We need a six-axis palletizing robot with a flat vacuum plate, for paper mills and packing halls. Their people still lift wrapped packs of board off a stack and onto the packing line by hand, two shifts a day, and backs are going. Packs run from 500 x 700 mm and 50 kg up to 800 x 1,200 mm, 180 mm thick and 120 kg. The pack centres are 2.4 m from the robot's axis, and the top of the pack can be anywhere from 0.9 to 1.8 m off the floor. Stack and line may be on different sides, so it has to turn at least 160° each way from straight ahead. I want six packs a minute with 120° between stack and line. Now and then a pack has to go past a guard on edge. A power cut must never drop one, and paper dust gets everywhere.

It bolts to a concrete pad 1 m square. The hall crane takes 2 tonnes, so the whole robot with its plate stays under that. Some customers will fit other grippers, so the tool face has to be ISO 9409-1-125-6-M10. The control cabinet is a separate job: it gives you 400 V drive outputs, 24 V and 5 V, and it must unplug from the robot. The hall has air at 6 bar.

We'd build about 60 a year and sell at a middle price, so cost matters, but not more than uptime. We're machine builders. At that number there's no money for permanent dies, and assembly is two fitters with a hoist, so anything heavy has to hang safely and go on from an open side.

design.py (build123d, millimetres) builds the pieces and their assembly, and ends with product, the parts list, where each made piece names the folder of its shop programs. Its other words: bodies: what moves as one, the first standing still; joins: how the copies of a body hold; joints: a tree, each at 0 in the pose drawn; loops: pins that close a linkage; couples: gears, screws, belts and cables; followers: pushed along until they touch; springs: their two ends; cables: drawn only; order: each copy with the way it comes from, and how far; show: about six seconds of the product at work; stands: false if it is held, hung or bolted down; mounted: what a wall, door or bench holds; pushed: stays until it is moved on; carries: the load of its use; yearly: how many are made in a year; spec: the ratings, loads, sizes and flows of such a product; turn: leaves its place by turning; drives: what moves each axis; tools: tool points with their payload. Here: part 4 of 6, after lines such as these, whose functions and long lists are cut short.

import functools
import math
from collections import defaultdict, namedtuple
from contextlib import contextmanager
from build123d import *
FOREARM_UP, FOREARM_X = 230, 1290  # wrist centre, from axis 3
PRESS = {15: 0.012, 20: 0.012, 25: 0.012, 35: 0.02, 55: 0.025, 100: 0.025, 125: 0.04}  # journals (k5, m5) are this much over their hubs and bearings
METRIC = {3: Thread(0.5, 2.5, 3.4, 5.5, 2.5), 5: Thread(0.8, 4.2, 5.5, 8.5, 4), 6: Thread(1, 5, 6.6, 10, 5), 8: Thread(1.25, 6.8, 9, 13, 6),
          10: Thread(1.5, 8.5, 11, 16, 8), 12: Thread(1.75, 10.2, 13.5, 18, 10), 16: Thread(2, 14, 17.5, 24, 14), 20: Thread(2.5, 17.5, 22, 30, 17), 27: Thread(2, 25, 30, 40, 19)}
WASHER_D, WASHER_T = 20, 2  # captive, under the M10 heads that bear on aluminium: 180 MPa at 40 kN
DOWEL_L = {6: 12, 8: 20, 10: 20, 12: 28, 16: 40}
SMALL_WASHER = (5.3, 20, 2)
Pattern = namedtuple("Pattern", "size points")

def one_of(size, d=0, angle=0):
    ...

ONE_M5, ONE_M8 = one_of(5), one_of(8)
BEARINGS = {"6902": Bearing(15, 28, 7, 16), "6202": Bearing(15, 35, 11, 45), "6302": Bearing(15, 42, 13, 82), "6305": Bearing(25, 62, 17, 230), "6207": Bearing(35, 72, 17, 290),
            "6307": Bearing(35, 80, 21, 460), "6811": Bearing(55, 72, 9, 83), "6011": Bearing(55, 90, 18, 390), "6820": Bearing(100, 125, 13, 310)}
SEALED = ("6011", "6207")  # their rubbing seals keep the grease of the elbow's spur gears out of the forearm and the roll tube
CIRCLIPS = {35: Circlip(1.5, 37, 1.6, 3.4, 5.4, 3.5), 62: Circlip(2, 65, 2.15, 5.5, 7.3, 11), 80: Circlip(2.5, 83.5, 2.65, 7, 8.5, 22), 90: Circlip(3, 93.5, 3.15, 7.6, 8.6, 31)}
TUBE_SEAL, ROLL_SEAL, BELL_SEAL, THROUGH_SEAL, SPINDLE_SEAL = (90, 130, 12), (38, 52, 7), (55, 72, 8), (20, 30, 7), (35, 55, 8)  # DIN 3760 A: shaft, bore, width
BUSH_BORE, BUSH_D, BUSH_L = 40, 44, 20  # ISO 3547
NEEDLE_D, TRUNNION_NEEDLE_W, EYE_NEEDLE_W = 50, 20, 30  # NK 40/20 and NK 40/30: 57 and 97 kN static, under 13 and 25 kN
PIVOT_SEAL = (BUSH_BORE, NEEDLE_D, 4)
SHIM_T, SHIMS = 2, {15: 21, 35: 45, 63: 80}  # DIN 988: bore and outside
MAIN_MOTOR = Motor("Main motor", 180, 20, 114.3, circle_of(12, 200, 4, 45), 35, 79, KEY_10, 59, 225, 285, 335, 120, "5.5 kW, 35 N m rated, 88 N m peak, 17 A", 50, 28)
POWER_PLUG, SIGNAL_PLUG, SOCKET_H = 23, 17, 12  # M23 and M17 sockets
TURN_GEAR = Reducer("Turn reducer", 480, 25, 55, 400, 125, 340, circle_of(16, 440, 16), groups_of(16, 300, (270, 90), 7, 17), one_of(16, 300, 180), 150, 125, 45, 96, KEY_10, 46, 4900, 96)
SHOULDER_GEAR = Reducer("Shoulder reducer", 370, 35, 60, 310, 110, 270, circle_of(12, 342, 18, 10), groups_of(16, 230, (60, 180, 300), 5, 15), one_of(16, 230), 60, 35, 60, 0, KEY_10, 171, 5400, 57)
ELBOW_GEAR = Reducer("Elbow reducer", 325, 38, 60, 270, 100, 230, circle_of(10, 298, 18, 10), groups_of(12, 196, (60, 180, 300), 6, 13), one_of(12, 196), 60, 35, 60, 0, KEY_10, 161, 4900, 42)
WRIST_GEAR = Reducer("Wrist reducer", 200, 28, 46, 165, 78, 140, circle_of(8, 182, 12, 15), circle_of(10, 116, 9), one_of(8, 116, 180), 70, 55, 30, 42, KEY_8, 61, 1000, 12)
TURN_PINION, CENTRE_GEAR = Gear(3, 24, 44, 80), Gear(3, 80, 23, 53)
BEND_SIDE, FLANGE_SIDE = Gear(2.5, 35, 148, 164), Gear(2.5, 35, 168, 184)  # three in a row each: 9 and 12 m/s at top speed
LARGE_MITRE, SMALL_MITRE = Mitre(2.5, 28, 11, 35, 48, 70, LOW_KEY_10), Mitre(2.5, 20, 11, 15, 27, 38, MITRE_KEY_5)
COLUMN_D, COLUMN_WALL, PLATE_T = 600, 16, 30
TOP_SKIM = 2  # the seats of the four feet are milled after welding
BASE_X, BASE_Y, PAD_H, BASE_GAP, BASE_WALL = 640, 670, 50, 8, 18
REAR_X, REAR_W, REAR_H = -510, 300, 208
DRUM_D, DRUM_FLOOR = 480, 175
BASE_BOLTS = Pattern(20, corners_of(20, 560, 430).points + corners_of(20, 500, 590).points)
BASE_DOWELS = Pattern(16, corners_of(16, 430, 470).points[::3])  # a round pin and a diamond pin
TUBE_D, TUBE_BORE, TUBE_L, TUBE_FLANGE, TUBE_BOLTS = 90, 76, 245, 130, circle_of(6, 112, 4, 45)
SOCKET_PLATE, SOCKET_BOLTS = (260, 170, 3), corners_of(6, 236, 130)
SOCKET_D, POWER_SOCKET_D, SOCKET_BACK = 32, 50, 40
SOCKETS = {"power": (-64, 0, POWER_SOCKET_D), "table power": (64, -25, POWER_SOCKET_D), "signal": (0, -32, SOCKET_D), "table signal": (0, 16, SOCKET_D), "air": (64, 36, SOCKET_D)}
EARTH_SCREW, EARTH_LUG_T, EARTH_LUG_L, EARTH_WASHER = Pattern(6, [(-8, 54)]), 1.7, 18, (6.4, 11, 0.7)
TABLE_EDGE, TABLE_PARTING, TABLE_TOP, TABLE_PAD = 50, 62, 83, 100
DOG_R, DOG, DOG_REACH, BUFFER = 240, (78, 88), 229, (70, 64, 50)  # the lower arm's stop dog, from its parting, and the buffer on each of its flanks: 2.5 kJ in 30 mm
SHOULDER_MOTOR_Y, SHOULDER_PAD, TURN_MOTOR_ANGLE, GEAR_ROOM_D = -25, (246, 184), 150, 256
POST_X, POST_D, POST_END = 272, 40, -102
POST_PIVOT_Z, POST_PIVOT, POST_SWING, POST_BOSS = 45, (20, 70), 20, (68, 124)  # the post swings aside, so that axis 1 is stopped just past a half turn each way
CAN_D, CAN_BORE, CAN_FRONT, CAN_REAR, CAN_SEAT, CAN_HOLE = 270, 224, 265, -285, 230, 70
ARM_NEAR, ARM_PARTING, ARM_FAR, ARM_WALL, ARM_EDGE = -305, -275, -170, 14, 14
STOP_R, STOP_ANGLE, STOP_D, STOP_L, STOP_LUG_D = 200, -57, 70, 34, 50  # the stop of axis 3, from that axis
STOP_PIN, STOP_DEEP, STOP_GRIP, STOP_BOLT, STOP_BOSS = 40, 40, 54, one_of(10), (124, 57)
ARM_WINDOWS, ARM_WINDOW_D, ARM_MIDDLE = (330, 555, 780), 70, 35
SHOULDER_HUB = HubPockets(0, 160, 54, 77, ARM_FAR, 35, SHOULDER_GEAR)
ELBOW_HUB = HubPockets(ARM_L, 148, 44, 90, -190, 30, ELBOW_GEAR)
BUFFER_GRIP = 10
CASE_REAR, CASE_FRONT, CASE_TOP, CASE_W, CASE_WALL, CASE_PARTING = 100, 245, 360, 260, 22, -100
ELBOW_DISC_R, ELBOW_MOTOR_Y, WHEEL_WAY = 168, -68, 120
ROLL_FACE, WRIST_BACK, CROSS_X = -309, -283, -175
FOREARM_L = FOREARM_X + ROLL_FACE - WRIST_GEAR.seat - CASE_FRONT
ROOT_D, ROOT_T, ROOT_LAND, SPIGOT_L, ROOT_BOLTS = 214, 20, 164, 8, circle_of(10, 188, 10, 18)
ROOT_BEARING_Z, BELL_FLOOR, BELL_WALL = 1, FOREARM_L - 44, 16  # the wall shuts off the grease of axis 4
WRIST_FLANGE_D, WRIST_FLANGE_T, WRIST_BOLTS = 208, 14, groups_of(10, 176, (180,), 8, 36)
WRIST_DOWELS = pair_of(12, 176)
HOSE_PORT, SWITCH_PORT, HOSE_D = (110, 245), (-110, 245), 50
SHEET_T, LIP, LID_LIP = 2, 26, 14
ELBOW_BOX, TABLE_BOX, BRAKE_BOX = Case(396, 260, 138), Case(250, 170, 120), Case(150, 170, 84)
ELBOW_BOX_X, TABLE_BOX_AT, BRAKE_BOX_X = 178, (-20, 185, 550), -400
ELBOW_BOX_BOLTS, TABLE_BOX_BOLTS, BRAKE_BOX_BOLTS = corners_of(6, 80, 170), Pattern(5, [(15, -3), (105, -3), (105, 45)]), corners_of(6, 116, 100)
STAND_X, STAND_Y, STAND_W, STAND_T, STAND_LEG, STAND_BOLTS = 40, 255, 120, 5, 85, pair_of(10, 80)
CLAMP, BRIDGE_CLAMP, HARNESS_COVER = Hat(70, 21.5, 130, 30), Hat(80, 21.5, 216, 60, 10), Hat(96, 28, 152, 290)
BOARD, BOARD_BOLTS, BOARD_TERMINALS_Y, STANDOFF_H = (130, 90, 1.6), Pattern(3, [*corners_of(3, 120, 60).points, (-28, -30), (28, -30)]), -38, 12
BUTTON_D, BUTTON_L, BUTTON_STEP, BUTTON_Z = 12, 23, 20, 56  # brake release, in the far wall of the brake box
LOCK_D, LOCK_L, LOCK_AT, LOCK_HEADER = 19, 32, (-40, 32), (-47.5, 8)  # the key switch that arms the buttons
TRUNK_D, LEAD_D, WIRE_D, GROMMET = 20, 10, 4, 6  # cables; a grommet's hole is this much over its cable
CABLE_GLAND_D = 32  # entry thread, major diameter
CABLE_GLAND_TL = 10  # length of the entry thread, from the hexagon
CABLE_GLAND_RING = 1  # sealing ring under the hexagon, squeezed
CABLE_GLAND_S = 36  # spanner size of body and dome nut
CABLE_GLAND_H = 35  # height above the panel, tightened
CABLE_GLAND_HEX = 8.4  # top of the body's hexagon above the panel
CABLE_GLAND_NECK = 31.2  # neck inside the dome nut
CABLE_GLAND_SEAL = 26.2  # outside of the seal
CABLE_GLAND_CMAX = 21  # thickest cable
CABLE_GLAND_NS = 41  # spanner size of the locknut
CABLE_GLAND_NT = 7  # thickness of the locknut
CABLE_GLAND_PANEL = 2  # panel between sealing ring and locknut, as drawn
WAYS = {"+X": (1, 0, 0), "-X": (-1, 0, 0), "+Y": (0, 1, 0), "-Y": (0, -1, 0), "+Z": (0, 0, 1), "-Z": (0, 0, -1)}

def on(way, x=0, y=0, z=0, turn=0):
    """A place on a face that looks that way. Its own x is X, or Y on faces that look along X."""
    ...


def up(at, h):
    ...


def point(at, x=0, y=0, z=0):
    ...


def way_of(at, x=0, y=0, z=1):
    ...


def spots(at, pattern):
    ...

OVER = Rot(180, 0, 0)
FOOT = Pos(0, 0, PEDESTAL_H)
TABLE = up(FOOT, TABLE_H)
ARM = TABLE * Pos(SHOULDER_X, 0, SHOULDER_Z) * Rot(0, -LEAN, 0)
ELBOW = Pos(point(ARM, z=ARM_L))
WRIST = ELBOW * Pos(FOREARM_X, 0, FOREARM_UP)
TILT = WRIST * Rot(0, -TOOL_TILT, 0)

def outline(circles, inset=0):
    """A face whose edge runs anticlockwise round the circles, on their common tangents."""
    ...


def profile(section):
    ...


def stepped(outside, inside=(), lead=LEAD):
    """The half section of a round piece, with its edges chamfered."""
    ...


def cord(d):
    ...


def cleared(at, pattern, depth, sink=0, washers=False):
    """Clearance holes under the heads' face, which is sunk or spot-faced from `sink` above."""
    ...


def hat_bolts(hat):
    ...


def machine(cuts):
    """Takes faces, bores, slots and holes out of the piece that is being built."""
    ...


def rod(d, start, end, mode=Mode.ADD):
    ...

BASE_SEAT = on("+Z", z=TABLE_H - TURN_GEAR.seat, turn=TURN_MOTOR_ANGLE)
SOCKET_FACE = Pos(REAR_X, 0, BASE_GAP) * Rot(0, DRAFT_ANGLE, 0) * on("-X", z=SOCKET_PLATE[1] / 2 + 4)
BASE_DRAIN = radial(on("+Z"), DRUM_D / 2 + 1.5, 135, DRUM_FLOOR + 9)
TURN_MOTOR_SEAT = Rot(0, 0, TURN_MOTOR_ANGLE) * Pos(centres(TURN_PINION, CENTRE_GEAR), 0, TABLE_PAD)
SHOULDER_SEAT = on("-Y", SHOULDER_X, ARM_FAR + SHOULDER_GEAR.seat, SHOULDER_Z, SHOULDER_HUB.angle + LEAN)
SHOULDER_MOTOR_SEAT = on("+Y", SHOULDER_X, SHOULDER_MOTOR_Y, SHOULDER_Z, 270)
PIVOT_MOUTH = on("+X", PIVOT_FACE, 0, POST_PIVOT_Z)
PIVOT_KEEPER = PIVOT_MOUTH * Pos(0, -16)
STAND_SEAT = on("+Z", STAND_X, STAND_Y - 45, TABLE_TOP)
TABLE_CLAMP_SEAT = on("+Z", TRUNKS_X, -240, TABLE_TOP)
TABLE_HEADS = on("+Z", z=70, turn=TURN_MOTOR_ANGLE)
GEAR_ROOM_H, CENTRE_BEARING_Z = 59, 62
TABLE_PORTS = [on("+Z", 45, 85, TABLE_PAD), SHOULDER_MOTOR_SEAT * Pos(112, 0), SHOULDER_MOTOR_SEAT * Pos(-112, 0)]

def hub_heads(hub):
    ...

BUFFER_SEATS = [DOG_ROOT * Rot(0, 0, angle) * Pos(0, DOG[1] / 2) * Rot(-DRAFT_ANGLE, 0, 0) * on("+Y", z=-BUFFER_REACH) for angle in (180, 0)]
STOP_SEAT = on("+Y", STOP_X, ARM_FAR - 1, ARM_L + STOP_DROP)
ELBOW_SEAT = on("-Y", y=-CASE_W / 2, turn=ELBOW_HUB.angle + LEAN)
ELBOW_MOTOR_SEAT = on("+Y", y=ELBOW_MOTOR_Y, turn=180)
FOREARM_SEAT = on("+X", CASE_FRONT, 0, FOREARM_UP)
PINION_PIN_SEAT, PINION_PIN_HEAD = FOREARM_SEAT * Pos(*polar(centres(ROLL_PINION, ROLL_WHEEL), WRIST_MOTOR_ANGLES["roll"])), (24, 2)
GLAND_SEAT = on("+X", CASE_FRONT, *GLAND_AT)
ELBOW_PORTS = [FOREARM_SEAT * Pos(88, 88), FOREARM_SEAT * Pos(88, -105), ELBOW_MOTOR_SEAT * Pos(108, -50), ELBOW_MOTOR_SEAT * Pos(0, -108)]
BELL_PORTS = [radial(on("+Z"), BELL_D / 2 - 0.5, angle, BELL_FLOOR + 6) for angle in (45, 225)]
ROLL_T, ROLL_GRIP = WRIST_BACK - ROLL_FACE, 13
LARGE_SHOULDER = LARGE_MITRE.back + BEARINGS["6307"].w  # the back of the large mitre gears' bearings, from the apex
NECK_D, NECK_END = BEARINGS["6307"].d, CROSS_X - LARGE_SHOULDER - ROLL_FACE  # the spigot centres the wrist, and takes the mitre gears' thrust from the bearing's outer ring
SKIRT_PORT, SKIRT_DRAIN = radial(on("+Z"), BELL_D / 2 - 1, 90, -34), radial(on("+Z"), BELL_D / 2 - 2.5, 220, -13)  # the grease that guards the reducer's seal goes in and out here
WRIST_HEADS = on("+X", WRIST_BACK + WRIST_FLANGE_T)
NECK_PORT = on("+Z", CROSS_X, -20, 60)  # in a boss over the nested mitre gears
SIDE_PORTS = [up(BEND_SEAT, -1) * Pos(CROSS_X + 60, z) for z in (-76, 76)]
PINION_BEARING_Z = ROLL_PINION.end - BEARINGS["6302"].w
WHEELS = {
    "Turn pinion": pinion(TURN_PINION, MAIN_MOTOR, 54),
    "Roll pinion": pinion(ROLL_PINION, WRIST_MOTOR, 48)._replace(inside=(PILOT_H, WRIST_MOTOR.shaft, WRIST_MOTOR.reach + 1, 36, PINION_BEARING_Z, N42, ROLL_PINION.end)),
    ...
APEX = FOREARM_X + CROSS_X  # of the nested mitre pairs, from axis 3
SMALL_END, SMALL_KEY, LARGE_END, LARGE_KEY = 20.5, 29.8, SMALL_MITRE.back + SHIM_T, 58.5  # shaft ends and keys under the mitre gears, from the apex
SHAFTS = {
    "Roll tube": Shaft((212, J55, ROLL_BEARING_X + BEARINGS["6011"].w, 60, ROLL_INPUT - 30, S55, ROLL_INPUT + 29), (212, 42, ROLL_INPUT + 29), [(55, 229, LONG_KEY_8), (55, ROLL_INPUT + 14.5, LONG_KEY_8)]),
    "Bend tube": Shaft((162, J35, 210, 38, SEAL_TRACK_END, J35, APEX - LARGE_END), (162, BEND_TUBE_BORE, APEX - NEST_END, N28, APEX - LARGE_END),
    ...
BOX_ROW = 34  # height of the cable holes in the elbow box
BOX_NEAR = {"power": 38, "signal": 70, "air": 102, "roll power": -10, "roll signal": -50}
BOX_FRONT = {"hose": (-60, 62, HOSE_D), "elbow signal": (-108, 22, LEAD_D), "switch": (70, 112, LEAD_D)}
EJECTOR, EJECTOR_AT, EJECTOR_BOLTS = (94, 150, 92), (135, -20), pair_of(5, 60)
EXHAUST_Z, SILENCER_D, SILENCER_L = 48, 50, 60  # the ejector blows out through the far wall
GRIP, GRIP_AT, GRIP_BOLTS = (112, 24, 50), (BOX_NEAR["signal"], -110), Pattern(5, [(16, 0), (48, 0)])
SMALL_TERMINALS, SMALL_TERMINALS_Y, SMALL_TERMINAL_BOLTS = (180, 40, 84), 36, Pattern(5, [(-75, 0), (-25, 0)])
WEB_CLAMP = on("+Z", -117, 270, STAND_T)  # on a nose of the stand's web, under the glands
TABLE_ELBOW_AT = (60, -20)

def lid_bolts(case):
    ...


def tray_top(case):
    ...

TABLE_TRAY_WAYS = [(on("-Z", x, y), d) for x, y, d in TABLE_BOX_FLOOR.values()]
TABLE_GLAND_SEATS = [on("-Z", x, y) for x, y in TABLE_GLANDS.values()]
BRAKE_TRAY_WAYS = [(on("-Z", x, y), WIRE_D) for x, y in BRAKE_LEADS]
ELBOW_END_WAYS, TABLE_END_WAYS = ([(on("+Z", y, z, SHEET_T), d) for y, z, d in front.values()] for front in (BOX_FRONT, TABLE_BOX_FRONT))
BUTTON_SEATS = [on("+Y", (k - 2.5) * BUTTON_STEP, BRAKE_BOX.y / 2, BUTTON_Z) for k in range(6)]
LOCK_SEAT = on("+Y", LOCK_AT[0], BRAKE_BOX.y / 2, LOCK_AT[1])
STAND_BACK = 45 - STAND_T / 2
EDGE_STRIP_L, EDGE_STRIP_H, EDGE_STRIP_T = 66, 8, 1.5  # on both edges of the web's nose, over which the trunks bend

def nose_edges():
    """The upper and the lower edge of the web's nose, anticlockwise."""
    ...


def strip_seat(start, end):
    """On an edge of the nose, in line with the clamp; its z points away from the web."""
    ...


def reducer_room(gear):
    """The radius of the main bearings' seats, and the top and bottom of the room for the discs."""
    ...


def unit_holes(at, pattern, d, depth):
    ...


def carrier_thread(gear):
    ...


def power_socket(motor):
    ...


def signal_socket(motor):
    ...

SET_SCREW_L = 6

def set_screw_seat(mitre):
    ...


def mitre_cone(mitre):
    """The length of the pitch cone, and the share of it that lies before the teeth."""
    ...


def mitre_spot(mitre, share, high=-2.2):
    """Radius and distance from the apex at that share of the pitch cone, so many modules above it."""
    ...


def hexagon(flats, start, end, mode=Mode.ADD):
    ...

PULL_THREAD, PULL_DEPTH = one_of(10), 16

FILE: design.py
def make_buffer():
    with BuildPart() as buffer:
        Box(*BUFFER, align=(Align.CENTER, Align.CENTER, Align.MIN))
        fillet(buffer.edges().filter_by(Axis.Z), 4)
        machine(cleared(on("+Z", z=BUFFER_GRIP), STOP_BOLT, BUFFER_GRIP, BUFFER[2] - BUFFER_GRIP))
    return buffer.part


def make_o_ring(bore):
    with BuildPart() as ring:
        Torus((bore + cord(bore)) / 2, cord(bore) / 2)
    return ring.part


def make_lip_seal(bore, d, w):
    r, h = bore / 2, (d - bore) / 2
    with BuildPart() as seal:
        revolve(Plane.XZ * profile([(r + a * h, b * w) for a, b in [(0.2, 0), (1, 0), (1, 1), (0.75, 1), (0.75, 0.3), (0.35, 0.3), (0.35, 0.95), (0.2, 0.95), (0, 0.75), (0, 0.65), (0.2, 0.3)]]), Axis.Z)
    return seal.part


def make_grommet(d, neck=2):
    with BuildPart() as grommet:
        revolve(Plane.XZ * profile(stepped((-SHEET_T - 2, d + GROMMET + 4, -SHEET_T, d + GROMMET, 0, d + GROMMET + 4, neck), (-SHEET_T - 2, d, neck))), Axis.Z)
    return grommet.part


def make_core_plug():
    r = CAN_HOLE / 2
    barbs = [corner for z in (-10, -6) for corner in ((r - 0.5, z), (r + 0.6, z + 3), (r - 0.5, z + 3))]
    with BuildPart() as plug:
        revolve(Plane.XZ * profile([(r - 3, -10), *barbs, (r - 0.5, 0), (r + 4, 0), (r + 3, 2), (1.5, 2), (1.5, 0), (r - 3, 0)]), Axis.Z)
    return plug.part


def plug_mouth(d):
    return on("+X", 2 * d, 0, d / 2 + 10)


def make_angled_plug(d, sleeved=False):
    """A sleeved lead's conduit ends in an adapter on the plug's neck; the cable inside it is 14 mm at most."""
    with BuildPart() as plug:
        rod(d + 6, -10, 6)
        rod(d + 3, 6, d + 13)
        with Locations(plug_mouth(d)):
            rod(d + 1, -2 * d, 0)
            if sleeved:
                rod(TRUNK_D + 8, -16, 0)
        rod(d, -10, 0, Mode.SUBTRACT)
    return plug.part


STRAIGHT_PLUG_L, HOSE_MOUTH = 36, on("+X", 64, 0, 62)


def make_straight_plug():
    with BuildPart() as plug:
        rod(POWER_PLUG + 6, -10, 16)
        rod(HOSE_D + 6, 16, STRAIGHT_PLUG_L)
        rod(POWER_PLUG, -10, 0, Mode.SUBTRACT)
    return plug.part


def make_hose_elbow():
    with BuildPart() as elbow:
        rod(SOCKET_D, -14, 0)
        hexagon(55, 0, 10)
        rod(HOSE_D + 2, 10, 94)
        fillet(elbow.edges().sort_by(Axis.Z)[-1], 3)
        with Locations(HOSE_MOUTH):
            rod(HOSE_D - 2, -64, -20)
            rod(HOSE_D + 8, -20, 0)
            rod(36, -70, 0, Mode.SUBTRACT)
        rod(26, -14, 66, Mode.SUBTRACT)
    return elbow.part


SOCKET_L = 60


def make_base_socket(d, bore=0):
    """A bulkhead socket with the cabinet's plug in it. Its back shell grips the trunk."""
    with BuildPart() as socket:
        revolve(Plane.XZ * profile(stepped((-SOCKET_BACK, SOCKET_D - 2, -16, d, 0, d + 14, 5, d + 4, 14, d + 12, 34, d, SOCKET_L), (-SOCKET_BACK, bore, SOCKET_L))), Axis.Z)
    return socket.part


def make_gland():
    with BuildPart() as gland:
        rod(16, -10, 0)
        hexagon(26, 0, 8)
        revolve(Plane.XZ * profile([(0, 8), (13, 8), (13, 34), (8, 64), (0, 64)]), Axis.Z)
        rod(LEAD_D, -10, 64, Mode.SUBTRACT)
    return gland.part


def cable_gland_helper(s, z, h):
    with BuildPart() as hexagon:
        with Locations((0, 0, z)):
            Cylinder(0.578 * s, h, align=(Align.CENTER, Align.CENTER, Align.MIN))
        chamfer(hexagon.faces().sort_by(Axis.Z)[-1].edges(), 0.05 * s)
        with BuildSketch(Plane.XY.offset(z)):
            RegularPolygon(s / 2, 6, major_radius=False)
        extrude(amount=h, mode=Mode.INTERSECT)
    return hexagon.part


def make_cable_gland_body():
    r, top, end = CABLE_GLAND_D / 2, 0.66 * CABLE_GLAND_H, CABLE_GLAND_RING - CABLE_GLAND_TL
    with BuildPart() as body:
        add(cable_gland_helper(CABLE_GLAND_S, CABLE_GLAND_RING, CABLE_GLAND_HEX - CABLE_GLAND_RING))
        with BuildSketch(Plane.XZ):  # entry thread below, neck for the dome nut above
            Polygon((0, end), (r - 0.7, end), (r, end + 0.7), (r, CABLE_GLAND_RING + 0.5), (CABLE_GLAND_NECK / 2, CABLE_GLAND_RING + 0.5), (CABLE_GLAND_NECK / 2, top), (0, top), align=None)
        revolve(axis=Axis.Z)
        with BuildSketch(Plane.XZ):  # cable bore, and the pocket of the seal
            Polygon((0, -CABLE_GLAND_TL - 1), (CABLE_GLAND_CMAX / 2 + 0.4, -CABLE_GLAND_TL - 1), (CABLE_GLAND_CMAX / 2 + 0.4, CABLE_GLAND_HEX), (CABLE_GLAND_SEAL / 2, CABLE_GLAND_HEX), (CABLE_GLAND_SEAL / 2, top + 1), (0, top + 1), align=None)
        revolve(axis=Axis.Z, mode=Mode.SUBTRACT)
    return body.part


def make_cable_gland_seal():
    with BuildPart() as seal:
        with BuildSketch(Plane.XZ):
            Polygon((CABLE_GLAND_CMAX / 2, CABLE_GLAND_HEX), (CABLE_GLAND_SEAL / 2 - 0.05, CABLE_GLAND_HEX), (CABLE_GLAND_SEAL / 2 - 0.05, 0.7 * CABLE_GLAND_H), (CABLE_GLAND_CMAX / 2 + 0.6, 0.93 * CABLE_GLAND_H), (CABLE_GLAND_CMAX / 2, 0.93 * CABLE_GLAND_H), align=None)
        revolve(axis=Axis.Z)
        with BuildSketch():  # the sealing ring under the hexagon
            Circle(CABLE_GLAND_S / 2)
            Circle(CABLE_GLAND_D / 2 + 0.1, mode=Mode.SUBTRACT)
        extrude(amount=CABLE_GLAND_RING)
    return seal.part


def make_cable_gland_dome_nut():
    low, mouth = CABLE_GLAND_HEX + 1, CABLE_GLAND_CMAX / 2 + 0.7
    with BuildPart() as nut:
        add(cable_gland_helper(CABLE_GLAND_S, low, 0.64 * CABLE_GLAND_H - low))
        with BuildSketch(Plane.XZ):  # the rounded dome
            with BuildLine():
                Polyline((0, low), (0.48 * CABLE_GLAND_S, low), (0.48 * CABLE_GLAND_S, 0.7 * CABLE_GLAND_H))
                RadiusArc((0.48 * CABLE_GLAND_S, 0.7 * CABLE_GLAND_H), (mouth + 0.5, CABLE_GLAND_H), -0.42 * CABLE_GLAND_S)
                Polyline((mouth + 0.5, CABLE_GLAND_H), (0, CABLE_GLAND_H), (0, low))
            make_face()
        revolve(axis=Axis.Z)
        with BuildSketch(Plane.XZ):  # thread, then the cone that squeezes the seal
            Polygon((0, low - 1), (CABLE_GLAND_NECK / 2 + 0.05, low - 1), (CABLE_GLAND_NECK / 2 + 0.05, 0.67 * CABLE_GLAND_H), (CABLE_GLAND_SEAL / 2, 0.7 * CABLE_GLAND_H + 0.1), (mouth, 0.93 * CABLE_GLAND_H), (mouth, CABLE_GLAND_H + 1), (0, CABLE_GLAND_H + 1), align=None)
        revolve(axis=Axis.Z, mode=Mode.SUBTRACT)
    return nut.part


def make_cable_gland_locknut():
    with BuildPart() as nut:
        add(cable_gland_helper(CABLE_GLAND_NS, CABLE_GLAND_PANEL, CABLE_GLAND_NT), rotation=(180, 0, 0))
        Cylinder(CABLE_GLAND_D / 2 + 0.05, 4 * CABLE_GLAND_H, mode=Mode.SUBTRACT)
    return nut.part


HOLDER_RING, SWITCH_L = 36, 48


def make_vacuum_switch():
    with BuildPart() as switch:
        rod(10, -8, 0)
        hexagon(19, 0, 8)
        rod(16, 8, SWITCH_L)
    return switch.part


def make_hose_holder():
    with BuildPart() as holder:
        rod(8, -14, 0)
        rod(24, 0, 8)
        with Locations(on("+Y", z=HOLDER_RING)):
            rod(HOSE_D + 16, -16, 16)
            rod(HOSE_D + 1, -16, 16, Mode.SUBTRACT)
    return holder.part


def make_trunk_grip():
    """Its two halves and their screws are one solid"""
    with BuildPart() as grip:
        Box(*GRIP, align=(Align.CENTER, Align.CENTER, Align.MIN))
        with Locations([on("+Y", BOX_NEAR[line] - GRIP_AT[0], 0, BOX_ROW - SHEET_T) for line in ("power", "signal", "air")]):
            Cylinder(TRUNK_D / 2, GRIP[1], mode=Mode.SUBTRACT)
        unit_holes(on("-Z"), GRIP_BOLTS, 5, 10)
    return grip.part


def make_release_button():
    """The plunger is drawn in one with the barrel"""
    with BuildPart() as button:
        rod(14, 0, 1.5)
        chamfer(button.edges().sort_by(Axis.Z)[-1], 0.8)
        rod(9, 0, 1.8)
        rod(BUTTON_D, -12, 0)
        rod(10, -18, 0)
        with Locations((-2.5, 0, -BUTTON_L), (2.5, 0, -BUTTON_L)):
            Box(0.5, 2.2, 5, align=(Align.CENTER, Align.CENTER, Align.MIN))
    return button.part


def make_key_switch():
    """The cylinder is drawn in one with the barrel"""
    with BuildPart() as switch:
        rod(LOCK_D + 3, 0, 3)
        chamfer(switch.edges().sort_by(Axis.Z)[-1], 1)
        rod(LOCK_D, -16, 0)
        rod(LOCK_D - 2, 5 - LOCK_L, 0)
        with Locations((-2.5, 0, -LOCK_L), (2.5, 0, -LOCK_L)):
            Box(0.5, 2.8, 5, align=(Align.CENTER, Align.CENTER, Align.MIN))
        Box(2, 8, 30, mode=Mode.SUBTRACT)
    return switch.part


def make_earth_lug():
    with BuildPart() as lug:
        extrude(outline([(0, 0, 5), (10, 0, 2)]), EARTH_LUG_T)
        with Locations(on("+X", z=2.8)):
            rod(5.5, 10, EARTH_LUG_L)
        rod(6.4, 0, EARTH_LUG_T, Mode.SUBTRACT)
    return lug.part


def make_terminals(size, bolts):
    with BuildPart() as strip:
        Box(*size, align=(Align.CENTER, Align.CENTER, Align.MIN))
        with Locations((0, 0, size[2])), GridLocations(12, 30, size[0] // 12, 2):
            Box(6, 6, 16, mode=Mode.SUBTRACT)
        unit_holes(on("-Z"), bolts, 5, 10)
    return strip.part


EXHAUST_PORT, EXHAUST_L = on("+Y", 0, EJECTOR[1] / 2, EXHAUST_Z - SHEET_T), (ELBOW_BOX.y - EJECTOR[1]) / 2 - EJECTOR_AT[1] + 4


def make_silencer():
    with BuildPart() as silencer:
        revolve(Plane.XZ * profile(stepped((-14, SOCKET_D, EXHAUST_L, SILENCER_D, EXHAUST_L + SILENCER_L), (-14, 26, EXHAUST_L + SILENCER_L))), Axis.Z)
    return silencer.part


def make_ejector():
    with BuildPart() as ejector:
        Box(*EJECTOR, align=(Align.CENTER, Align.CENTER, Align.MIN))
        fillet(ejector.edges().filter_by(Axis.Y), 4)
        with Locations(on("+X", EJECTOR[0] / 2, BOX_FRONT["hose"][0] - EJECTOR_AT[1], BOX_FRONT["hose"][1] - SHEET_T)):
            rod(HOSE_D, -15, 0, Mode.SUBTRACT)
        unit_holes(EXHAUST_PORT, one_of(SOCKET_D), SOCKET_D, 16)
        unit_holes(on("-Z"), EJECTOR_BOLTS, 5, 10)
    return ejector.part


# ================================================================ the build: where each copy lies, on which body, and at which step
AT, BODIES, BOUGHT = defaultdict(list), defaultdict(list), {}
JOINS, JOINTS, COUPLES, CABLES, BENCHES = [], [], [], [], [[]]
DOWN, UPWARD, NEAR, FAR, FORWARD, BACK = (Vector(WAYS[w]) for w in ("-Z", "+Z", "-Y", "+Y", "+X", "-X"))


def listed(vector):
    return [round(v, 5) for v in vector]


def place(piece, at, body):
    AT[piece].append(at)
    BODIES[body].append(name := f"{piece}-{len(AT[piece])}")
    return name


def step(names, way):
    """way: where it comes from, or several moves from its place outward."""
    how = {"path": [listed(move) for move in way]} if isinstance(way, list) else {"from": listed(way), "travel": 1500}
    BENCHES[-1].append({"put": names, **(how if BENCHES[-1] else {})})


def join(name, others, kind="press"):
    JOINS.extend([name, other, kind] for other in others)


def fit(piece, at, body, way=None, onto=(), kind="press"):
    step([name := place(piece, at, body)], way or way_of(at))
    join(name, onto, kind)
    return name


def fit_all(piece, places, body, onto=(), kind="press", way=None):
    step(names := [place(piece, at, body) for at in places], way or way_of(places[0]))
    for name in names:
        join(name, onto, kind)
    return names


@contextmanager
def bench(name, way):
    """What is fitted inside is built aside, and then put on as one."""
    BENCHES.append([])
    yield
    steps = BENCHES.pop()
    BENCHES[-1].append({"group": name, "steps": steps})
    step(["@" + name], way)


def buy(piece, name, finish="bright steel", grams=0, material="steel C45", threads=()):
    BOUGHT[piece] = {"bought": name, "finish": finish, **({"material": material, "grams": grams} if grams else {}), **({"threads": list(threads)} if threads else {})}
    return piece


def thread(at, d, pitch, length, male=False):
    return {"male": male, "d": d, "pitch": pitch, "from": listed(point(at)), "to": listed(point(at, z=-length))}


def threads_of(at, pattern, length):
    return [thread(p, pattern.size, METRIC[pattern.size].pitch, length) for p in spots(at, pattern)]


WHITE, BLACK, ZINC, FLAKE, RUBBER = "white paint", "black paint", "zinc steel", "zinc flake steel", "black rubber"


def screws(at, pattern, length, body, button=False, way=None, from_side=False, washers=False):
    """Cap screws are class 12.9 in zinc flake (ISO 10683), never electroplated; button screws are 10.9; bare heads on aluminium are tightened as class 5.8.
    All but those of the lids get locking compound, which also seals the threads that open into grease or vacuum."""
    size = f"M{pattern.size}x{length}"
    if washers:
        piece = buy(f"Washer screw {size}", f"socket head screw {size} 12.9 with captive hardened washer {WASHER_D} x {WASHER_T}, ISO 10644, zinc flake ISO 10683", FLAKE, 16 + length / 2, "alloy steel 42CrMo4",
                    [thread(on("+Z"), pattern.size, METRIC[pattern.size].pitch, length - WASHER_T, True)])
    else:
        piece = buy(f"Button screw {size}", f"ISO7380 {size}", ZINC) if button else buy(f"Cap screw {size}", f"ISO4762 {size}", FLAKE)
    if from_side:
        return [fit(piece, spot, body, [way_of(at) * (length + 50), (point(spot) - point(at)).normalized() * 700]) for spot in spots(at, pattern)]
    return fit_all(piece, spots(at, pattern), body, way=way)


def dowels(at, pattern, body, into):
    size = f"{pattern.size}x{DOWEL_L[pattern.size]}"
    fit_all(buy(f"Dowel {size}", f"ISO2338 {size}"), spots(up(at, -DOWEL_L[pattern.size] / 2), pattern), body, [into])


def diamond_pins(at, pattern, body, into, centre=(0, 0)):
    """They clock a piece about `centre`, where a pilot or a round pin locates it."""
    size = pattern.size, DOWEL_L[pattern.size]
    piece = buy("Diamond pin {}x{}".format(*size), "diamond locating pin {} x {}, hardened, shank p6".format(*size), grams=round(size[0] ** 2 * size[1] / 197, 1))
    fit_all(piece, [at * Plane((*p, 0), Vector(p) - Vector(centre), UPWARD).location for p in pattern.points], body, [into])


def pin_pair(at, pattern, body, into):
    """A round pin and a diamond pin."""
    first, second = pattern.points
    dowels(at, Pattern(pattern.size, [first]), body, into)
    diamond_pins(at, Pattern(pattern.size, [second]), body, into, first)


def o_ring(at, d, body):
    d = round(d)
    fit(buy(f"O ring {d}", f"ORING {d}x{cord(d)}", RUBBER), up(at, -0.4 * cord(d)), body)


def grease_plugs(places, body):
    for at in places:
        fit(buy("Grease plug", "screw plug DIN908 M10x1, steel, hexagon socket 5", ZINC, 7, threads=[thread(on("+Z"), 10, 1, 8, True)]), at, body)


def taper_plugs(places, body):
    for at in places:
        fit(buy("Taper plug", "taper screw plug DIN906 M10x1, steel, hexagon socket 5", ZINC, 3.5, threads=[thread(on("+Z"), 10, 1, 8, True)]), at, body)


def grommets(ways, body, sheet):
    for at, d in ways:
        kind, finish, grams = ("sleeved grommet", "light grey rubber", 26) if d == HOSE_D else ("grommet", RUBBER, d / 8)
        fit(buy(f"Grommet {d}", f"rubber {kind} {d} x {d + GROMMET} for a 2 mm panel", finish, grams, "rubber"), at, body, onto=[sheet], kind="snap")


def trunk_gland(at, body, nut_way):
    name, end = "cable gland M32 x 1.5, cable 11 to 21 mm, nylon, IP68", on("+Z", z=CABLE_GLAND_RING)
    step([place(piece, at, body) for piece in (buy("Trunk gland body", name, "black plastic", 16.7, "PA6", [thread(end, *M32, CABLE_GLAND_TL, True)]),
                                               buy("Trunk gland seal", name, RUBBER, 5, "rubber"), buy("Trunk gland dome nut", name, "black plastic", 10.1, "PA6"))], way_of(at))
    fit(buy("Trunk gland locknut", name, "black plastic", 5.5, "PA6", [thread(on("+Z", z=-SHEET_T), *M32, CABLE_GLAND_NT)]), at, body, nut_way)


def bearing(size, at, inner_body, outer_body, way):
    """Gives the inner and the outer ring."""
    b, seals = BEARINGS[size], "-2RS" if size in SEALED else ""
    rings = [place(buy(f"Bearing {size} {ring}", f"deep-groove ball bearing {size}{seals} C3, {b.bore} x {b.d} x {b.w}", grams=b.grams / 2, material="bearing steel 100Cr6"), at, body)
             for ring, body in (("inner ring", inner_body), ("outer ring", outer_body))]
    step(rings, way)
    return rings


def circlip(size, at, body, into):
    """at: as for its groove."""
    clip = CIRCLIPS[bore := BEARINGS[size].d]
    piece = buy(f"Circlip {bore}", f"bore circlip DIN 472 {bore} x {clip.t}, groove {clip.groove} x {clip.width}", "blackened steel", clip.grams, "spring steel")
    BOUGHT[piece]["flexible"] = True
    fit(piece, at, body, onto=[into], kind="snap")


def bush(at, body, into, way=None):
    fit(buy("Bush", f"wrapped composite bush {BUSH_BORE} x {BUSH_D} x {BUSH_L}", "bronze", 39, "phosphor bronze"), up(at, -BUSH_L), body, way, [into])


def needle_bearing(width, at, body, into):
    name = f"needle roller bearing NK {BUSH_BORE}/{width}, {BUSH_BORE} x {NEEDLE_D} x {width}"
    fit(buy(f"Needle bearing {width}", name, grams=round(4.2 * width), material="bearing steel 100Cr6"), at, body, onto=[into])


def pivot_seal(at, body, into):
    """Its lip looks outward: it keeps dust out and lets old grease go."""
    fit(buy("Pivot seal", "sealing ring G {} x {} x {}, nbr".format(*PIVOT_SEAL), RUBBER, 5, "rubber NBR"), at, body, onto=[into])


def grease_nipple(at, body):
    fit(buy("Grease nipple", "grease nipple M10x1, DIN 71412 A, straight", ZINC, 6.1, threads=[thread(on("+Z"), 10, 1, 5.5, True)]), at, body)


def lip_seal(piece, sizes, grams, at, body, way, into):
    fit(buy(piece, "rotary shaft seal {} x {} x {}, type A, nbr".format(*sizes), RUBBER, grams, "rubber NBR"), at, body, way, [into])


def end_screw(at, body):
    fit(buy("End washer 15", "shaft end washer {} x {} x {}, hardened".format(*SMALL_WASHER), grams=4.6), at, body)
    screws(up(at, SMALL_WASHER[2]), ONE_M5, 12, body, button=True)


def shim(bore, at, body, way):
    fit(buy(f"Shim {bore}", f"shim ring DIN 988 {bore} x {SHIMS[bore]} x {SHIM_T}", grams=round((SHIMS[bore] ** 2 - bore ** 2) / 81)), at, body, way)


def key_in(at, d, z, key, body, into, opening=None):
    size = f"{key.w} x {key.h} x {key.length}"
    fit(buy(f"Key {size.replace(' ', '')}", f"parallel key DIN6885 A {size}, steel C45", grams=round(key.w * key.h * key.length / 135, 1)), at * on("+X", d / 2 - key.in_shaft, 0, z, 90), body,
        opening and [way_of(at, key.in_shaft + 1, 0, 0), opening * 600], [into])


def shaft_key(piece, which, at, body, opening=None):
    key_in(at, *SHAFTS[piece].keys[which], body, f"{piece}-1", opening)


def mitre_gear(mitre, at, body, way, onto):
    piece = "Large mitre gear" if mitre is LARGE_MITRE else "Small mitre gear"
    name = f"mitre gear, module {mitre.module}, {mitre.teeth} teeth, case-hardened and lapped, bore {mitre.bore} H7 with keyway {mitre.key.w} x {mitre.key.in_hub}"
    wall, steel = (mitre.hub - mitre.bore - PRESS[mitre.bore]) / 2, "case-hardening steel 16MnCr5"
    gear = fit(piece, at, body, way, [onto])
    if mitre is LARGE_MITRE:
        buy(piece, name, grams=370, material=steel, threads=threads_of(set_screw_seat(mitre), ONE_M5, wall))
        fit("Set screw", up(at * set_screw_seat(mitre), SET_SCREW_L - wall), body)
    else:
        buy(piece, name, grams=130, material=steel)
        end_screw(up(at, mitre_spot(mitre, mitre_cone(mitre)[1])[1]) * OVER, body)
    return gear


def hinge(name, on_body, moves, at, axis=None, limits=None):
    JOINTS.append({"name": name, "type": "hinge", "on": on_body, "moves": moves, "at": listed(point(at)), "axis": listed(axis or way_of(at)), **({"range": limits} if limits else {})})


def couple(follows, drive, ratio, between, **more):
    COUPLES.append({"follows": follows, "drive": drive, "ratio": ratio, "between": between, **more})


def meshed(at, teeth, other, other_teeth, contact):
    """The place `at`, turned about its axis so that its gear's teeth lie in the other's gaps; contact is their pitch point."""
    def toward(gear):
        arm = contact - point(gear)
        return (arm - way_of(gear) * arm.dot(way_of(gear))).normalized()
    along = way_of(other).cross(toward(other))
    pitches = math.atan2(way_of(other, 1, 0, 0).dot(along), way_of(other, 1, 0, 0).dot(toward(other))) * other_teeth / math.tau
    angle = (pitches % 1 - 0.5) * math.tau / teeth
    return Plane(point(at), toward(at) * math.cos(angle) + along * math.sin(angle), way_of(at)).location


def spur_meshed(at, gear, other, other_gear):
    return meshed(at, gear.teeth, other, other_gear.teeth, (point(at) + point(other)) / 2)


def mitre_meshed(at, other, mitre):
    return meshed(at, mitre.teeth, other, mitre.teeth, point(at) + way_of(at) + way_of(other))


def reducer(gear, at, case_body, output_body, input_body, screw_length=0, turn=0):
    """at: its seat in the housing; turn: of the carrier against the case. Gives the crank and the carrier, whose face gets flange sealant.
    Its pin, and the centre gear of axis 1, are pressed in on the bench, where an anvil backs the carrier and the crank."""
    name = f"cycloidal reducer {gear.flange} x {gear.length}, {gear.ratio}:1, {gear.torque} N m rated, with angular-contact main bearings and output seal"
    name += f", input bore {gear.bore} H7 with keyway {gear.key.w} x {gear.key.in_hub}"
    out, (_, top, bottom) = up(at, gear.seat), reducer_room(gear)

    def part(what, share, where, body, finish="bright steel", threads=()):
        return place(buy(f"{gear.name} {what}", name, finish, gear.kg * share * 10, threads=threads), where, body)
    o_ring(at, gear.body, case_body)
    crank = part("crank", 6 if gear.through else 3, out, input_body)
    carrier = part("carrier", 40 if gear.through else 43, out * Rot(0, 0, turn), output_body, threads=threads_of(on("+Z"), gear.out_bolts, carrier_thread(gear)))
    with bench(gear.name.lower(), way_of(at)):
        step([part("case", 26, out, case_body, "blackened steel" if gear is SHOULDER_GEAR else WHITE), carrier, crank,
              part("bearing", 3, up(out, top), case_body), part("bearing", 3, up(out, bottom) * OVER, case_body),
              *[part("disc", 11, up(out, z) * Rot(0, 0, turn), output_body) for z in (bottom, (top + bottom) / 2 + 0.5)]], way_of(at))
        diamond_pins(out * Rot(0, 0, turn), gear.dowel, output_body, carrier)
        if gear is TURN_GEAR:
            with bench("centre gear", way_of(at)):
                fit("Centre gear", out, input_body, onto=[crank])
                shaft_key("Centre gear", 0, out, input_body)
    if screw_length:
        screws(up(out, -gear.top), gear.case_bolts, screw_length, case_body)
    return [crank, carrier]


MOTOR_AT, MOTOR_PARTS = {}, {}


def motor(axis, kind, at, body, pinion_piece=None, mate=None, mate_gear=None):
    """at: its seat on the housing. A pinion is turned into mesh with the gear at `mate`."""
    name = f"AC servo motor {kind.square} frame, 400 V, {kind.rating}, 1500 rpm rated, 3000 rpm at most, with shaft oil seal, PTC thermal protector, 24 V spring brake of {kind.holds} N m and 17-bit multi-turn encoder"
    MOTOR_AT[axis] = own = at * OVER
    spun, rotor_body = spur_meshed(own, WHEELS[pinion_piece].gear, mate, mate_gear) if pinion_piece else own, f"{axis} rotor"
    if not pinion_piece:
        spun = Plane(point(own), way_of(mate, 1, 0, 0), way_of(own)).location

    def part(what, share, where, on_body, finish=BLACK, threads=()):
        return place(buy(f"{kind.name} {what}", name, finish, kind.kg * share * 10, threads=threads), where, on_body)
    o_ring(at, kind.pilot, body)
    with bench(f"{axis} motor", way_of(at)):
        MOTOR_PARTS[axis] = [part("stator", 58, own, body), part("rotor", 24, spun, rotor_body, "bright steel", [thread(on("+Z", z=kind.reach), 8, 1.25, 22)])]
        step([*MOTOR_PARTS[axis], part("brake", 15, own, body, threads=[thread(power_socket(kind), POWER_PLUG, 1, 10, True)]),
              part("encoder", 3, own, body, threads=[thread(signal_socket(kind), SIGNAL_PLUG, 1, 10, True)])], way_of(at))
        key_in(spun, kind.shaft, kind.key_at, kind.key, rotor_body, MOTOR_PARTS[axis][1])
        if pinion_piece:
            end = WHEELS[pinion_piece].inside[2]
            fit(pinion_piece, spun, rotor_body)
            fit(buy(f"End washer {kind.shaft}", f"shaft end washer 8.4 x {kind.shaft + 12} x 3", grams=kind.shaft), up(spun, end), rotor_body)
            screws(up(spun, end + 3), ONE_M8, 5 * round((end + 18 - kind.reach) / 5), rotor_body, button=end - kind.reach < 2)
        if axis == "roll":
            _, outer = bearing("6302", up(spun, PINION_BEARING_Z), body, rotor_body, way_of(spun))
            join(outer, [f"{pinion_piece}-1"])
    screws(up(at, kind.flange), kind.bolts, 40 if kind is MAIN_MOTOR else 30, body)
    hinge(rotor_body, body, rotor_body, own)


def clinched(piece, case, at, body, ways, front, back, front_ways=()):
    """A box's tray with its nuts, its end walls and its grommets."""
    sheet = fit(piece, at, body)
    for spot in spots(up(at, tray_top(case) - SHEET_T) * OVER, lid_bolts(case)):
        fit(buy("Clinch nut", "CLINCH M5", ZINC), spot, body, [DOWN * 8, way_of(at, math.copysign(600, (point(spot) - point(at)).X), 0, 0)], [sheet])
    fit(back, at * on("-X", 2 * SHEET_T - case.x / 2, turn=180), body, onto=[sheet], kind="weld")
    wall = at * on("+X", case.x / 2 - 2 * SHEET_T)
    grommets([(wall * way, d) for way, d in front_ways], body, fit(front, wall, body, onto=[sheet], kind="weld"))
    grommets([(at * way, d) for way, d in ways], body, sheet)


def lidded(box, case, at, body, elbow=None):
    fit(f"{box} box gasket", up(at, tray_top(case)), body)
    if elbow:
        with bench(f"{box.lower()} lid", UPWARD):
            fit(f"{box} box lid", at, body)
            fit("Hose elbow", elbow, body)
            fit("Lock nut", up(elbow, -SHEET_T) * OVER, body)
    else:
        fit(f"{box} box lid", at, body)
    screws(up(at, case.h), lid_bolts(case), 12, body, button=True)


def hat_on(hat, at, body):
    if hat is HARNESS_COVER:
        fit("Harness cover", at, body)
    else:
        piece, pad = ("Harness clamp", "Clamp liner") if hat is CLAMP else ("Harness bridge", "Bridge liner")
        with bench(f"{piece.lower()} {len(AT[piece]) + 1}", way_of(at)):
            fit(pad, up(at, hat.high) * OVER, body, onto=[fit(piece, at, body)], kind="glue")
    screws(up(at, SHEET_T), hat_bolts(hat), 12, body, button=True)


def terminals(piece, size, bolts, at, body):
    fit(buy(piece, f"terminal blocks on a rail, {size[0] // 6} ways, 800 V 41 A, with earth terminal", "grey plastic", 2 * size[0], "PA6", threads_of(on("-Z"), bolts, 10)), up(at, SHEET_T), body)
    screws(at * OVER, bolts, 10, body, button=True)


M32 = (SOCKET_D, 1.5)
buy("Lock nut", "lock nut M32 x 1.5, brass", "nickel", 22, "brass C360", [thread(on("-Z"), *M32, 5)])
buy("Large lock nut", "lock nut M50 x 1.5, brass", "nickel", 48, "brass C360", [thread(on("-Z"), POWER_SOCKET_D, 1.5, 5)])
buy("Set screw", f"ISO4026 M5x{SET_SCREW_L}", "blackened steel")
buy("Hose elbow", "elbow fitting M32 x 1.5 for 50 mm corrugated hose", "black plastic", 130, "PA6", [thread(on("+Z"), *M32, 14, True)])
buy("Core plug", "vented, ribbed push-in plug for a 70 mm hole", "white plastic", 14, "TPE")

# ---------------------------------------------------------------- pedestal, base and axis 1
fit("Pedestal foot", Location(), "base")
fit("Pedestal column", Pos(0, 0, PLATE_T), "base", onto=["Pedestal foot-1"], kind="weld")  # MAG fillet all round
fit("Pedestal top", up(FOOT, TOP_SKIM - PLATE_T), "base", onto=["Pedestal column-1"], kind="weld")
pin_pair(FOOT, BASE_DOWELS, "base", "Pedestal top-1")
fit("Base", FOOT, "base")
taper_plugs([FOOT * BASE_DRAIN], "base")
fit_all(buy("Base washer", "ISO7089 M20", ZINC), spots(up(FOOT, PAD_H), BASE_BOLTS), "base")
fit_all(buy("Base bolt", "ISO4017 M20x80", ZINC), spots(up(FOOT, PAD_H + 3), BASE_BOLTS), "base")
SOCKET_PANEL = FOOT * SOCKET_FACE
with bench("socket plate", way_of(SOCKET_PANEL)):
    fit("Socket plate", SOCKET_PANEL, "base")
    for (x, y, d), (piece, name) in zip(SOCKETS.values(), [
            ("Power socket", "circular connector pair M50, keying A, 13 poles, 630 V 46 A"), ("Table power socket", "circular connector pair M50, keying B, 7 poles, 630 V 46 A"),
            ("Signal socket", "circular connector pair M32, keying A, 41 poles, 60 V 7 A"), ("Table signal socket", "circular connector pair M32, keying B, 26 poles, 60 V 7 A"),
            ("Air coupling", "bulkhead air coupling M32, 12 mm bore")]):
        fit(buy(piece, name, "nickel", 10 * d, "zinc", [thread(on("+Z"), d, 1.5, 16, True)]), SOCKET_PANEL * Pos(x, y, SOCKET_PLATE[2]), "base")
        fit("Lock nut" if d == SOCKET_D else "Large lock nut", SOCKET_PANEL * Pos(x, y) * OVER, "base")
    screws(up(SOCKET_PANEL, SOCKET_PLATE[2]), EARTH_SCREW, 16, "base")  # the plate is left bare here and on its seat
    EARTH = spots(SOCKET_PANEL, EARTH_SCREW)[0] * OVER
    EARTH_LUGS = {"power": EARTH * Rot(0, 0, 180), "table power": up(EARTH, EARTH_LUG_T)}
    for at in EARTH_LUGS.values():
        fit(buy("Earth lug", "bare ring terminal 6 mm2, M6", "tin", 2.1, "copper"), at, "base")
    fit(buy("Toothed washer", "toothed lock washer DIN 6798 A 6.4", ZINC, 0.4), up(EARTH, 2 * EARTH_LUG_T), "base")
    fit(buy("Earth nut", "ISO4032 M6", ZINC), up(EARTH, 2 * EARTH_LUG_T + EARTH_WASHER[2]), "base")
screws(up(SOCKET_PANEL, SOCKET_PLATE[2]), SOCKET_BOLTS, 12, "base", button=True)

BRAKE_CASE = FOOT * Pos(BRAKE_BOX_X, 0, REAR_H)
with bench("brake box", UPWARD):
    clinched("Brake box tray", BRAKE_BOX, BRAKE_CASE, "base", BRAKE_TRAY_WAYS, "Brake box end", "Brake box end")
    fit(buy("Key switch", "panel key switch 19 mm, spring return, 24 V 8 A", "stainless steel", 35, "zinc", [thread(on("+Z"), LOCK_D, 1, 16, True)]), BRAKE_CASE * LOCK_SEAT, "base")
    fit(buy("Key switch nut", "panel nut M19 x 1, brass", "nickel", 3.4, "brass C360", [thread(on("-Z"), LOCK_D, 1, 3)]), up(BRAKE_CASE * LOCK_SEAT, -SHEET_T) * OVER, "base", [NEAR * 40, UPWARD * 200])
    PUSH_BUTTON = "panel push button 12 mm, momentary, flush, 2 A"
    fit_all(buy("Release button", PUSH_BUTTON, "stainless steel", 6, "stainless steel 304", [thread(on("+Z"), BUTTON_D, 0.75, 12, True)]), [BRAKE_CASE * at for at in BUTTON_SEATS], "base")
    fit_all(buy("Button nut", "panel nut M12 x 0.75, brass", "nickel", 1.1, "brass C360", [thread(on("-Z"), BUTTON_D, 0.75, 3)]), [up(BRAKE_CASE * at, -SHEET_T) * OVER for at in BUTTON_SEATS], "base",
            way=[NEAR * 40, UPWARD * 200])
    fit_all(buy("Standoff", f"STANDOFF M3x{STANDOFF_H}", ZINC), spots(BRAKE_CASE, BOARD_BOLTS), "base", ["Brake box tray-1"])
screws(up(BRAKE_CASE, SHEET_T), BRAKE_BOX_BOLTS, 12, "base", button=True)
fit("Brake board", up(BRAKE_CASE, STANDOFF_H), "base")
screws(up(BRAKE_CASE, STANDOFF_H + BOARD[2]), BOARD_BOLTS, 8, "base")
lidded("Brake", BRAKE_BOX, BRAKE_CASE, "base")
o_ring(up(FOOT, DRUM_FLOOR), TUBE_D, "base")
fit("Cable tube", up(FOOT, DRUM_FLOOR), "base")
screws(up(FOOT, DRUM_FLOOR + 6), TUBE_BOLTS, 16, "base")
turn_unit = reducer(TURN_GEAR, FOOT * BASE_SEAT, "base", "turntable", "centre gear", 55)
CENTRE = TABLE * Rot(0, 0, TURN_MOTOR_ANGLE)

POST = TABLE * Pos(POST_X, 0, POST_PIVOT_Z)
with bench("turntable", UPWARD):
    fit("Turntable", TABLE, "turntable")
    fit("Stop post", POST, "stop post", DOWN)
    buy("Post pivot", "pull dowel ISO 8735 A {} m6 x {}, hardened, with M10 thread".format(*POST_PIVOT), grams=160, material="bearing steel 100Cr6", threads=threads_of(on("+Z", z=POST_PIVOT[1]), PULL_THREAD, PULL_DEPTH))
    fit("Post pivot", up(TABLE * PIVOT_MOUTH, -POST_PIVOT[1] - 1), "turntable", onto=["Turntable-1"])
    end_screw(TABLE * PIVOT_KEEPER, "turntable")
hinge("stop post", "turntable", "stop post", POST, FORWARD, [-POST_SWING, POST_SWING])
screws(TABLE * TABLE_HEADS, TURN_GEAR.out_bolts, 90, "turntable")
# The reducer's pilot alone guides the turntable. The centre gear's bearing goes in afterwards, from above, and its outer ring floats.
join(bearing("6820", up(TABLE, CENTRE_BEARING_Z), "centre gear", "turntable", UPWARD)[0], ["Centre gear-1"])
lip_seal("Tube seal", TUBE_SEAL, 130, up(TABLE, TABLE_PAD) * OVER, "turntable", UPWARD, "Turntable-1")
motor("turn", MAIN_MOTOR, TABLE * TURN_MOTOR_SEAT, "turntable", "Turn pinion", CENTRE, CENTRE_GEAR)
grease_plugs([TABLE * TABLE_PORTS[0]], "turntable")
hinge("centre gear", "turntable", "centre gear", TABLE)
couple("centre gear", "turn", TURN_GEAR.ratio - 1, turn_unit, unit=True)
couple("turn rotor", "centre gear", CENTRE_GEAR.teeth / TURN_PINION.teeth, ["Turn pinion-1", "Centre gear-1"])

hat_on(CLAMP, TABLE * TABLE_CLAMP_SEAT, "turntable")
JUNCTION = TABLE * Pos(TABLE_BOX_AT)
WEB = TABLE * STAND_SEAT * on("+X", -STAND_T / 2, STAND_BACK - STAND_T / 2, STAND_T)
buy("Edge strip", f"rubber U edge strip {STAND_T + 2 * EDGE_STRIP_T:g} x {EDGE_STRIP_H} for {STAND_T} mm sheet, cut to {EDGE_STRIP_L}", RUBBER, 2.5, "rubber NBR")
with bench("box stand", UPWARD):
    fit("Box stand", TABLE * STAND_SEAT, "turntable")
    fit("Stand web", WEB, "turntable", NEAR, ["Box stand-1"], "weld")
    for nose_edge in nose_edges():  # after the powder coat
        fit("Edge strip", WEB * strip_seat(*nose_edge), "turntable", onto=["Stand web-1"], kind="glue")
screws(up(TABLE * STAND_SEAT, STAND_T), STAND_BOLTS, 25, "turntable", from_side=True)
hat_on(CLAMP, WEB * WEB_CLAMP, "turntable")  # it takes the weight and the twist of the two trunks of motors 1 and 2
with bench("junction box", UPWARD):
    clinched("Junction box tray", TABLE_BOX, JUNCTION, "turntable", TABLE_TRAY_WAYS, "Junction box end", "Junction box back", TABLE_END_WAYS)
    for at in TABLE_GLAND_SEATS:
        trunk_gland(JUNCTION * at, "turntable", [UPWARD * 20, FAR * 40, UPWARD * 300])
    terminals("Junction terminals", SMALL_TERMINALS, SMALL_TERMINAL_BOLTS, JUNCTION * Pos(0, SMALL_TERMINALS_Y), "turntable")
screws(up(JUNCTION, SHEET_T), TABLE_BOX_BOLTS, 10, "turntable", button=True)
CONDUIT_ELBOW = JUNCTION * on("+Z", *TABLE_ELBOW_AT, TABLE_BOX.h, 170)
lidded("Junction", TABLE_BOX, JUNCTION, "turntable", CONDUIT_ELBOW)

# ---------------------------------------------------------------- axis 2
shoulder_unit = reducer(SHOULDER_GEAR, TABLE * SHOULDER_SEAT, "turntable", "lower arm", "shoulder rotor", 45)
fit("Lower arm", ARM, "lower arm", NEAR)
screws(ARM * hub_heads(SHOULDER_HUB), SHOULDER_GEAR.out_bolts, 55, "lower arm")
motor("shoulder", MAIN_MOTOR, TABLE * SHOULDER_MOTOR_SEAT, "turntable", mate=TABLE * SHOULDER_SEAT)
for at in BUFFER_SEATS:
    fit(buy("Buffer", "polyurethane block buffer {} x {} x {}, 90 Shore A, with steel insert for M10".format(*BUFFER), "#c9c9c4 plastic", 280, "TPU"), ARM * at, "lower arm", [way_of(ARM * at) * 60, UPWARD * 900])
    screws(up(ARM * at, BUFFER_GRIP), STOP_BOLT, 25, "lower arm", way=[way_of(ARM * at) * 80, UPWARD * 900])
with bench("elbow stop", FAR):
    fit("Stop pin", ARM * STOP_SEAT, "lower arm")
    fit(buy("Stop sleeve", f"polyurethane tube {STOP_D} x {STOP_PIN} x {STOP_L}, 90 Shore A", "white plastic", 105, "TPU"), ARM * STOP_SEAT, "lower arm", NEAR)
screws(up(ARM * STOP_SEAT, STOP_GRIP - STOP_DEEP), STOP_BOLT, 70, "lower arm")
fit_all("Core plug", [ARM * on("+Y", ARM_MIDDLE, ARM_FAR, z) for z in ARM_WINDOWS], "lower arm", ["Lower arm-1"])
grease_plugs([TABLE * at for at in TABLE_PORTS[1:]], "turntable")
couple("shoulder rotor", "shoulder", SHOULDER_GEAR.ratio, shoulder_unit, unit=True)

# ---------------------------------------------------------------- axis 3
with bench("elbow housing", FAR):
    fit("Elbow housing", ELBOW, "forearm")
    fit("Pinion pin", up(ELBOW * PINION_PIN_SEAT, -CASE_FRONT), "forearm", onto=["Elbow housing-1"])
    elbow_unit = reducer(ELBOW_GEAR, ELBOW * ELBOW_SEAT, "forearm", "lower arm", "elbow rotor", 40)
screws(ARM * hub_heads(ELBOW_HUB), ELBOW_GEAR.out_bolts, 45, "lower arm")
motor("elbow", MAIN_MOTOR, ELBOW * ELBOW_MOTOR_SEAT, "forearm", mate=ELBOW * ELBOW_SEAT)
grease_plugs([ELBOW * at for at in ELBOW_PORTS], "forearm")
fit(buy("Gland", "cable gland M16 with bend relief, for a 10 mm cable", "black plastic", 25, "PA6", [thread(on("+Z"), 16, 1.5, 10, True)]), ELBOW * GLAND_SEAT, "forearm")
couple("elbow rotor", "elbow", ELBOW_GEAR.ratio, elbow_unit, unit=True)

# ---------------------------------------------------------------- the wrist's gear trains, each turned into mesh from its reducer back to its motor
ALONG, AT_APEX, ACROSS = ELBOW * on("+X", z=FOREARM_UP), WRIST * on("-X", CROSS_X), WRIST * on("+Y", CROSS_X)
BEND_SLEEVE, SPINDLE = WRIST * on("+Y"), TILT * on("-Z")
BETWEEN = WRIST * on("+Y", CROSS_X / 2)
BEND_IDLER = spur_meshed(BETWEEN, BEND_SIDE, BEND_SLEEVE, BEND_SIDE)
CROSS_SLEEVE = spur_meshed(ACROSS, BEND_SIDE, BEND_IDLER, BEND_SIDE)
BEND_MITRE = mitre_meshed(AT_APEX, CROSS_SLEEVE, LARGE_MITRE)
THROUGH_SHAFT = mitre_meshed(WRIST * on("+Y"), SPINDLE, SMALL_MITRE)
FLANGE_IDLER = spur_meshed(BETWEEN, FLANGE_SIDE, THROUGH_SHAFT, FLANGE_SIDE)
CROSS_SHAFT = spur_meshed(ACROSS, FLANGE_SIDE, FLANGE_IDLER, FLANGE_SIDE)
FLANGE_MITRE = mitre_meshed(AT_APEX, CROSS_SHAFT, SMALL_MITRE)
BEND_TUBE, FLANGE_SHAFT = up(BEND_MITRE, APEX) * OVER, up(FLANGE_MITRE, APEX) * OVER

# ---------------------------------------------------------------- forearm and axis 4
FOREARM = ELBOW * FOREARM_SEAT
o_ring(FOREARM, WHEEL_WAY, "forearm")
with bench("forearm", FORWARD):
    fit("Forearm", FOREARM, "forearm")
    for piece, gear_piece, at, size, around_body in (("Roll tube", "Roll wheel", ALONG, "6011", "forearm"), ("Bend tube", "Bend wheel", BEND_TUBE, "6207", "roll tube"),
                                                     ("Flange shaft", "Flange wheel", FLANGE_SHAFT, "6302", "bend tube")):
        body, start = piece.lower(), SHAFTS[piece].outside[2]
        bar = fit(piece, at, body, BACK)
        if piece == "Bend tube":
            fit("Steady bush", up(at, (APEX + 100) / 2), body, BACK, [bar], "glue")
            shim(BEARINGS[size].bore, up(at, start := start - SHIM_T), body, BACK)
        inner, outer = bearing(size, up(at, start := start - BEARINGS[size].w), body, around_body, BACK)
        join(inner, [bar])
        if piece == "Roll tube":
            join(outer, ["Forearm-1"])
            circlip(size, up(at, start) * OVER, "forearm", "Forearm-1")
        else:
            shim(BEARINGS[size].bore, up(at, start - SHIM_T), body, BACK)
        shaft_key(piece, 0, at, body, BACK)
        fit(gear_piece, at, body, BACK, [bar])
screws(up(FOREARM, ROOT_T), ROOT_BOLTS, 40, "forearm", from_side=True, washers=True)
fit(buy("Bell seal", "rotary shaft seal 55 x 72 x 8, type A, fkm", RUBBER, 28, "rubber FKM"), up(FOREARM, BELL_FLOOR - BELL_SEAL[2] - 1), "forearm", onto=["Forearm-1"])
taper_plugs([FOREARM * at for at in BELL_PORTS], "forearm")
shaft_key("Roll tube", 1, ALONG, "roll tube", FORWARD)
roll_unit = reducer(WRIST_GEAR, up(FOREARM, FOREARM_L), "forearm", "wrist body", "roll tube", 35)
ROLL = WRIST * on("+X", ROLL_FACE)
fit("Roll flange", ROLL, "wrist body")
grease_plugs([ROLL * SKIRT_PORT], "wrist body")
taper_plugs([up(ROLL * SKIRT_DRAIN, -1)], "wrist body")
screws(up(ROLL, ROLL_GRIP), WRIST_GEAR.out_bolts, 30, "wrist body", washers=True)
diamond_pins(up(ROLL, ROLL_T), WRIST_DOWELS, "wrist body", "Roll flange-1")
lip_seal("Roll seal", ROLL_SEAL, 16, up(ROLL, ROLL_T - 8), "wrist body", FORWARD, "Roll flange-1")
shim(35, up(BEND_MITRE, LARGE_SHOULDER), "bend tube", FORWARD)
inner, neck_ring = bearing("6307", up(BEND_MITRE, LARGE_MITRE.back), "bend tube", "wrist body", FORWARD)
join(inner, ["Bend tube-1"])


def nested_mitres(tube, tube_at, large_at, bar, bar_at, small_at, which):
    """The two mitre gears at the end of a tube and of the shaft inside it, with the bearing between the two."""
    way = -way_of(large_at)
    small_ring, large_ring = bearing("6902", up(large_at, LARGE_END), bar.lower(), tube.lower(), way)
    join(small_ring, [f"{bar}-1"])
    join(large_ring, [f"{tube}-1"])
    shim(15, up(small_at, SMALL_MITRE.back), bar.lower(), way)
    shaft_key(tube, which, tube_at, tube.lower())
    shaft_key(bar, which, bar_at, bar.lower())
    shim(63, up(large_at, LARGE_MITRE.back - SHIM_T), "wrist body", way)
    return mitre_gear(LARGE_MITRE, large_at, tube.lower(), way, f"{tube}-1"), mitre_gear(SMALL_MITRE, small_at, bar.lower(), way, f"{bar}-1")


along_mitres = nested_mitres("Bend tube", BEND_TUBE, BEND_MITRE, "Flange shaft", FLANGE_SHAFT, FLANGE_MITRE, 1)
with bench("wrist body", FORWARD):
    fit("Wrist body", WRIST, "wrist body", onto=[neck_ring])
    taper_plugs([WRIST * at for at in (*SIDE_PORTS, NECK_PORT)], "wrist body")
    o_ring(WRIST * on("-X", WRIST_BACK), NECK_D, "wrist body")
screws(WRIST * WRIST_HEADS, WRIST_BOLTS, 40, "wrist body", washers=True)
hinge("roll tube", "forearm", "roll tube", up(ALONG, CASE_FRONT))
couple("roll tube", "roll", WRIST_GEAR.ratio, roll_unit, unit=True)
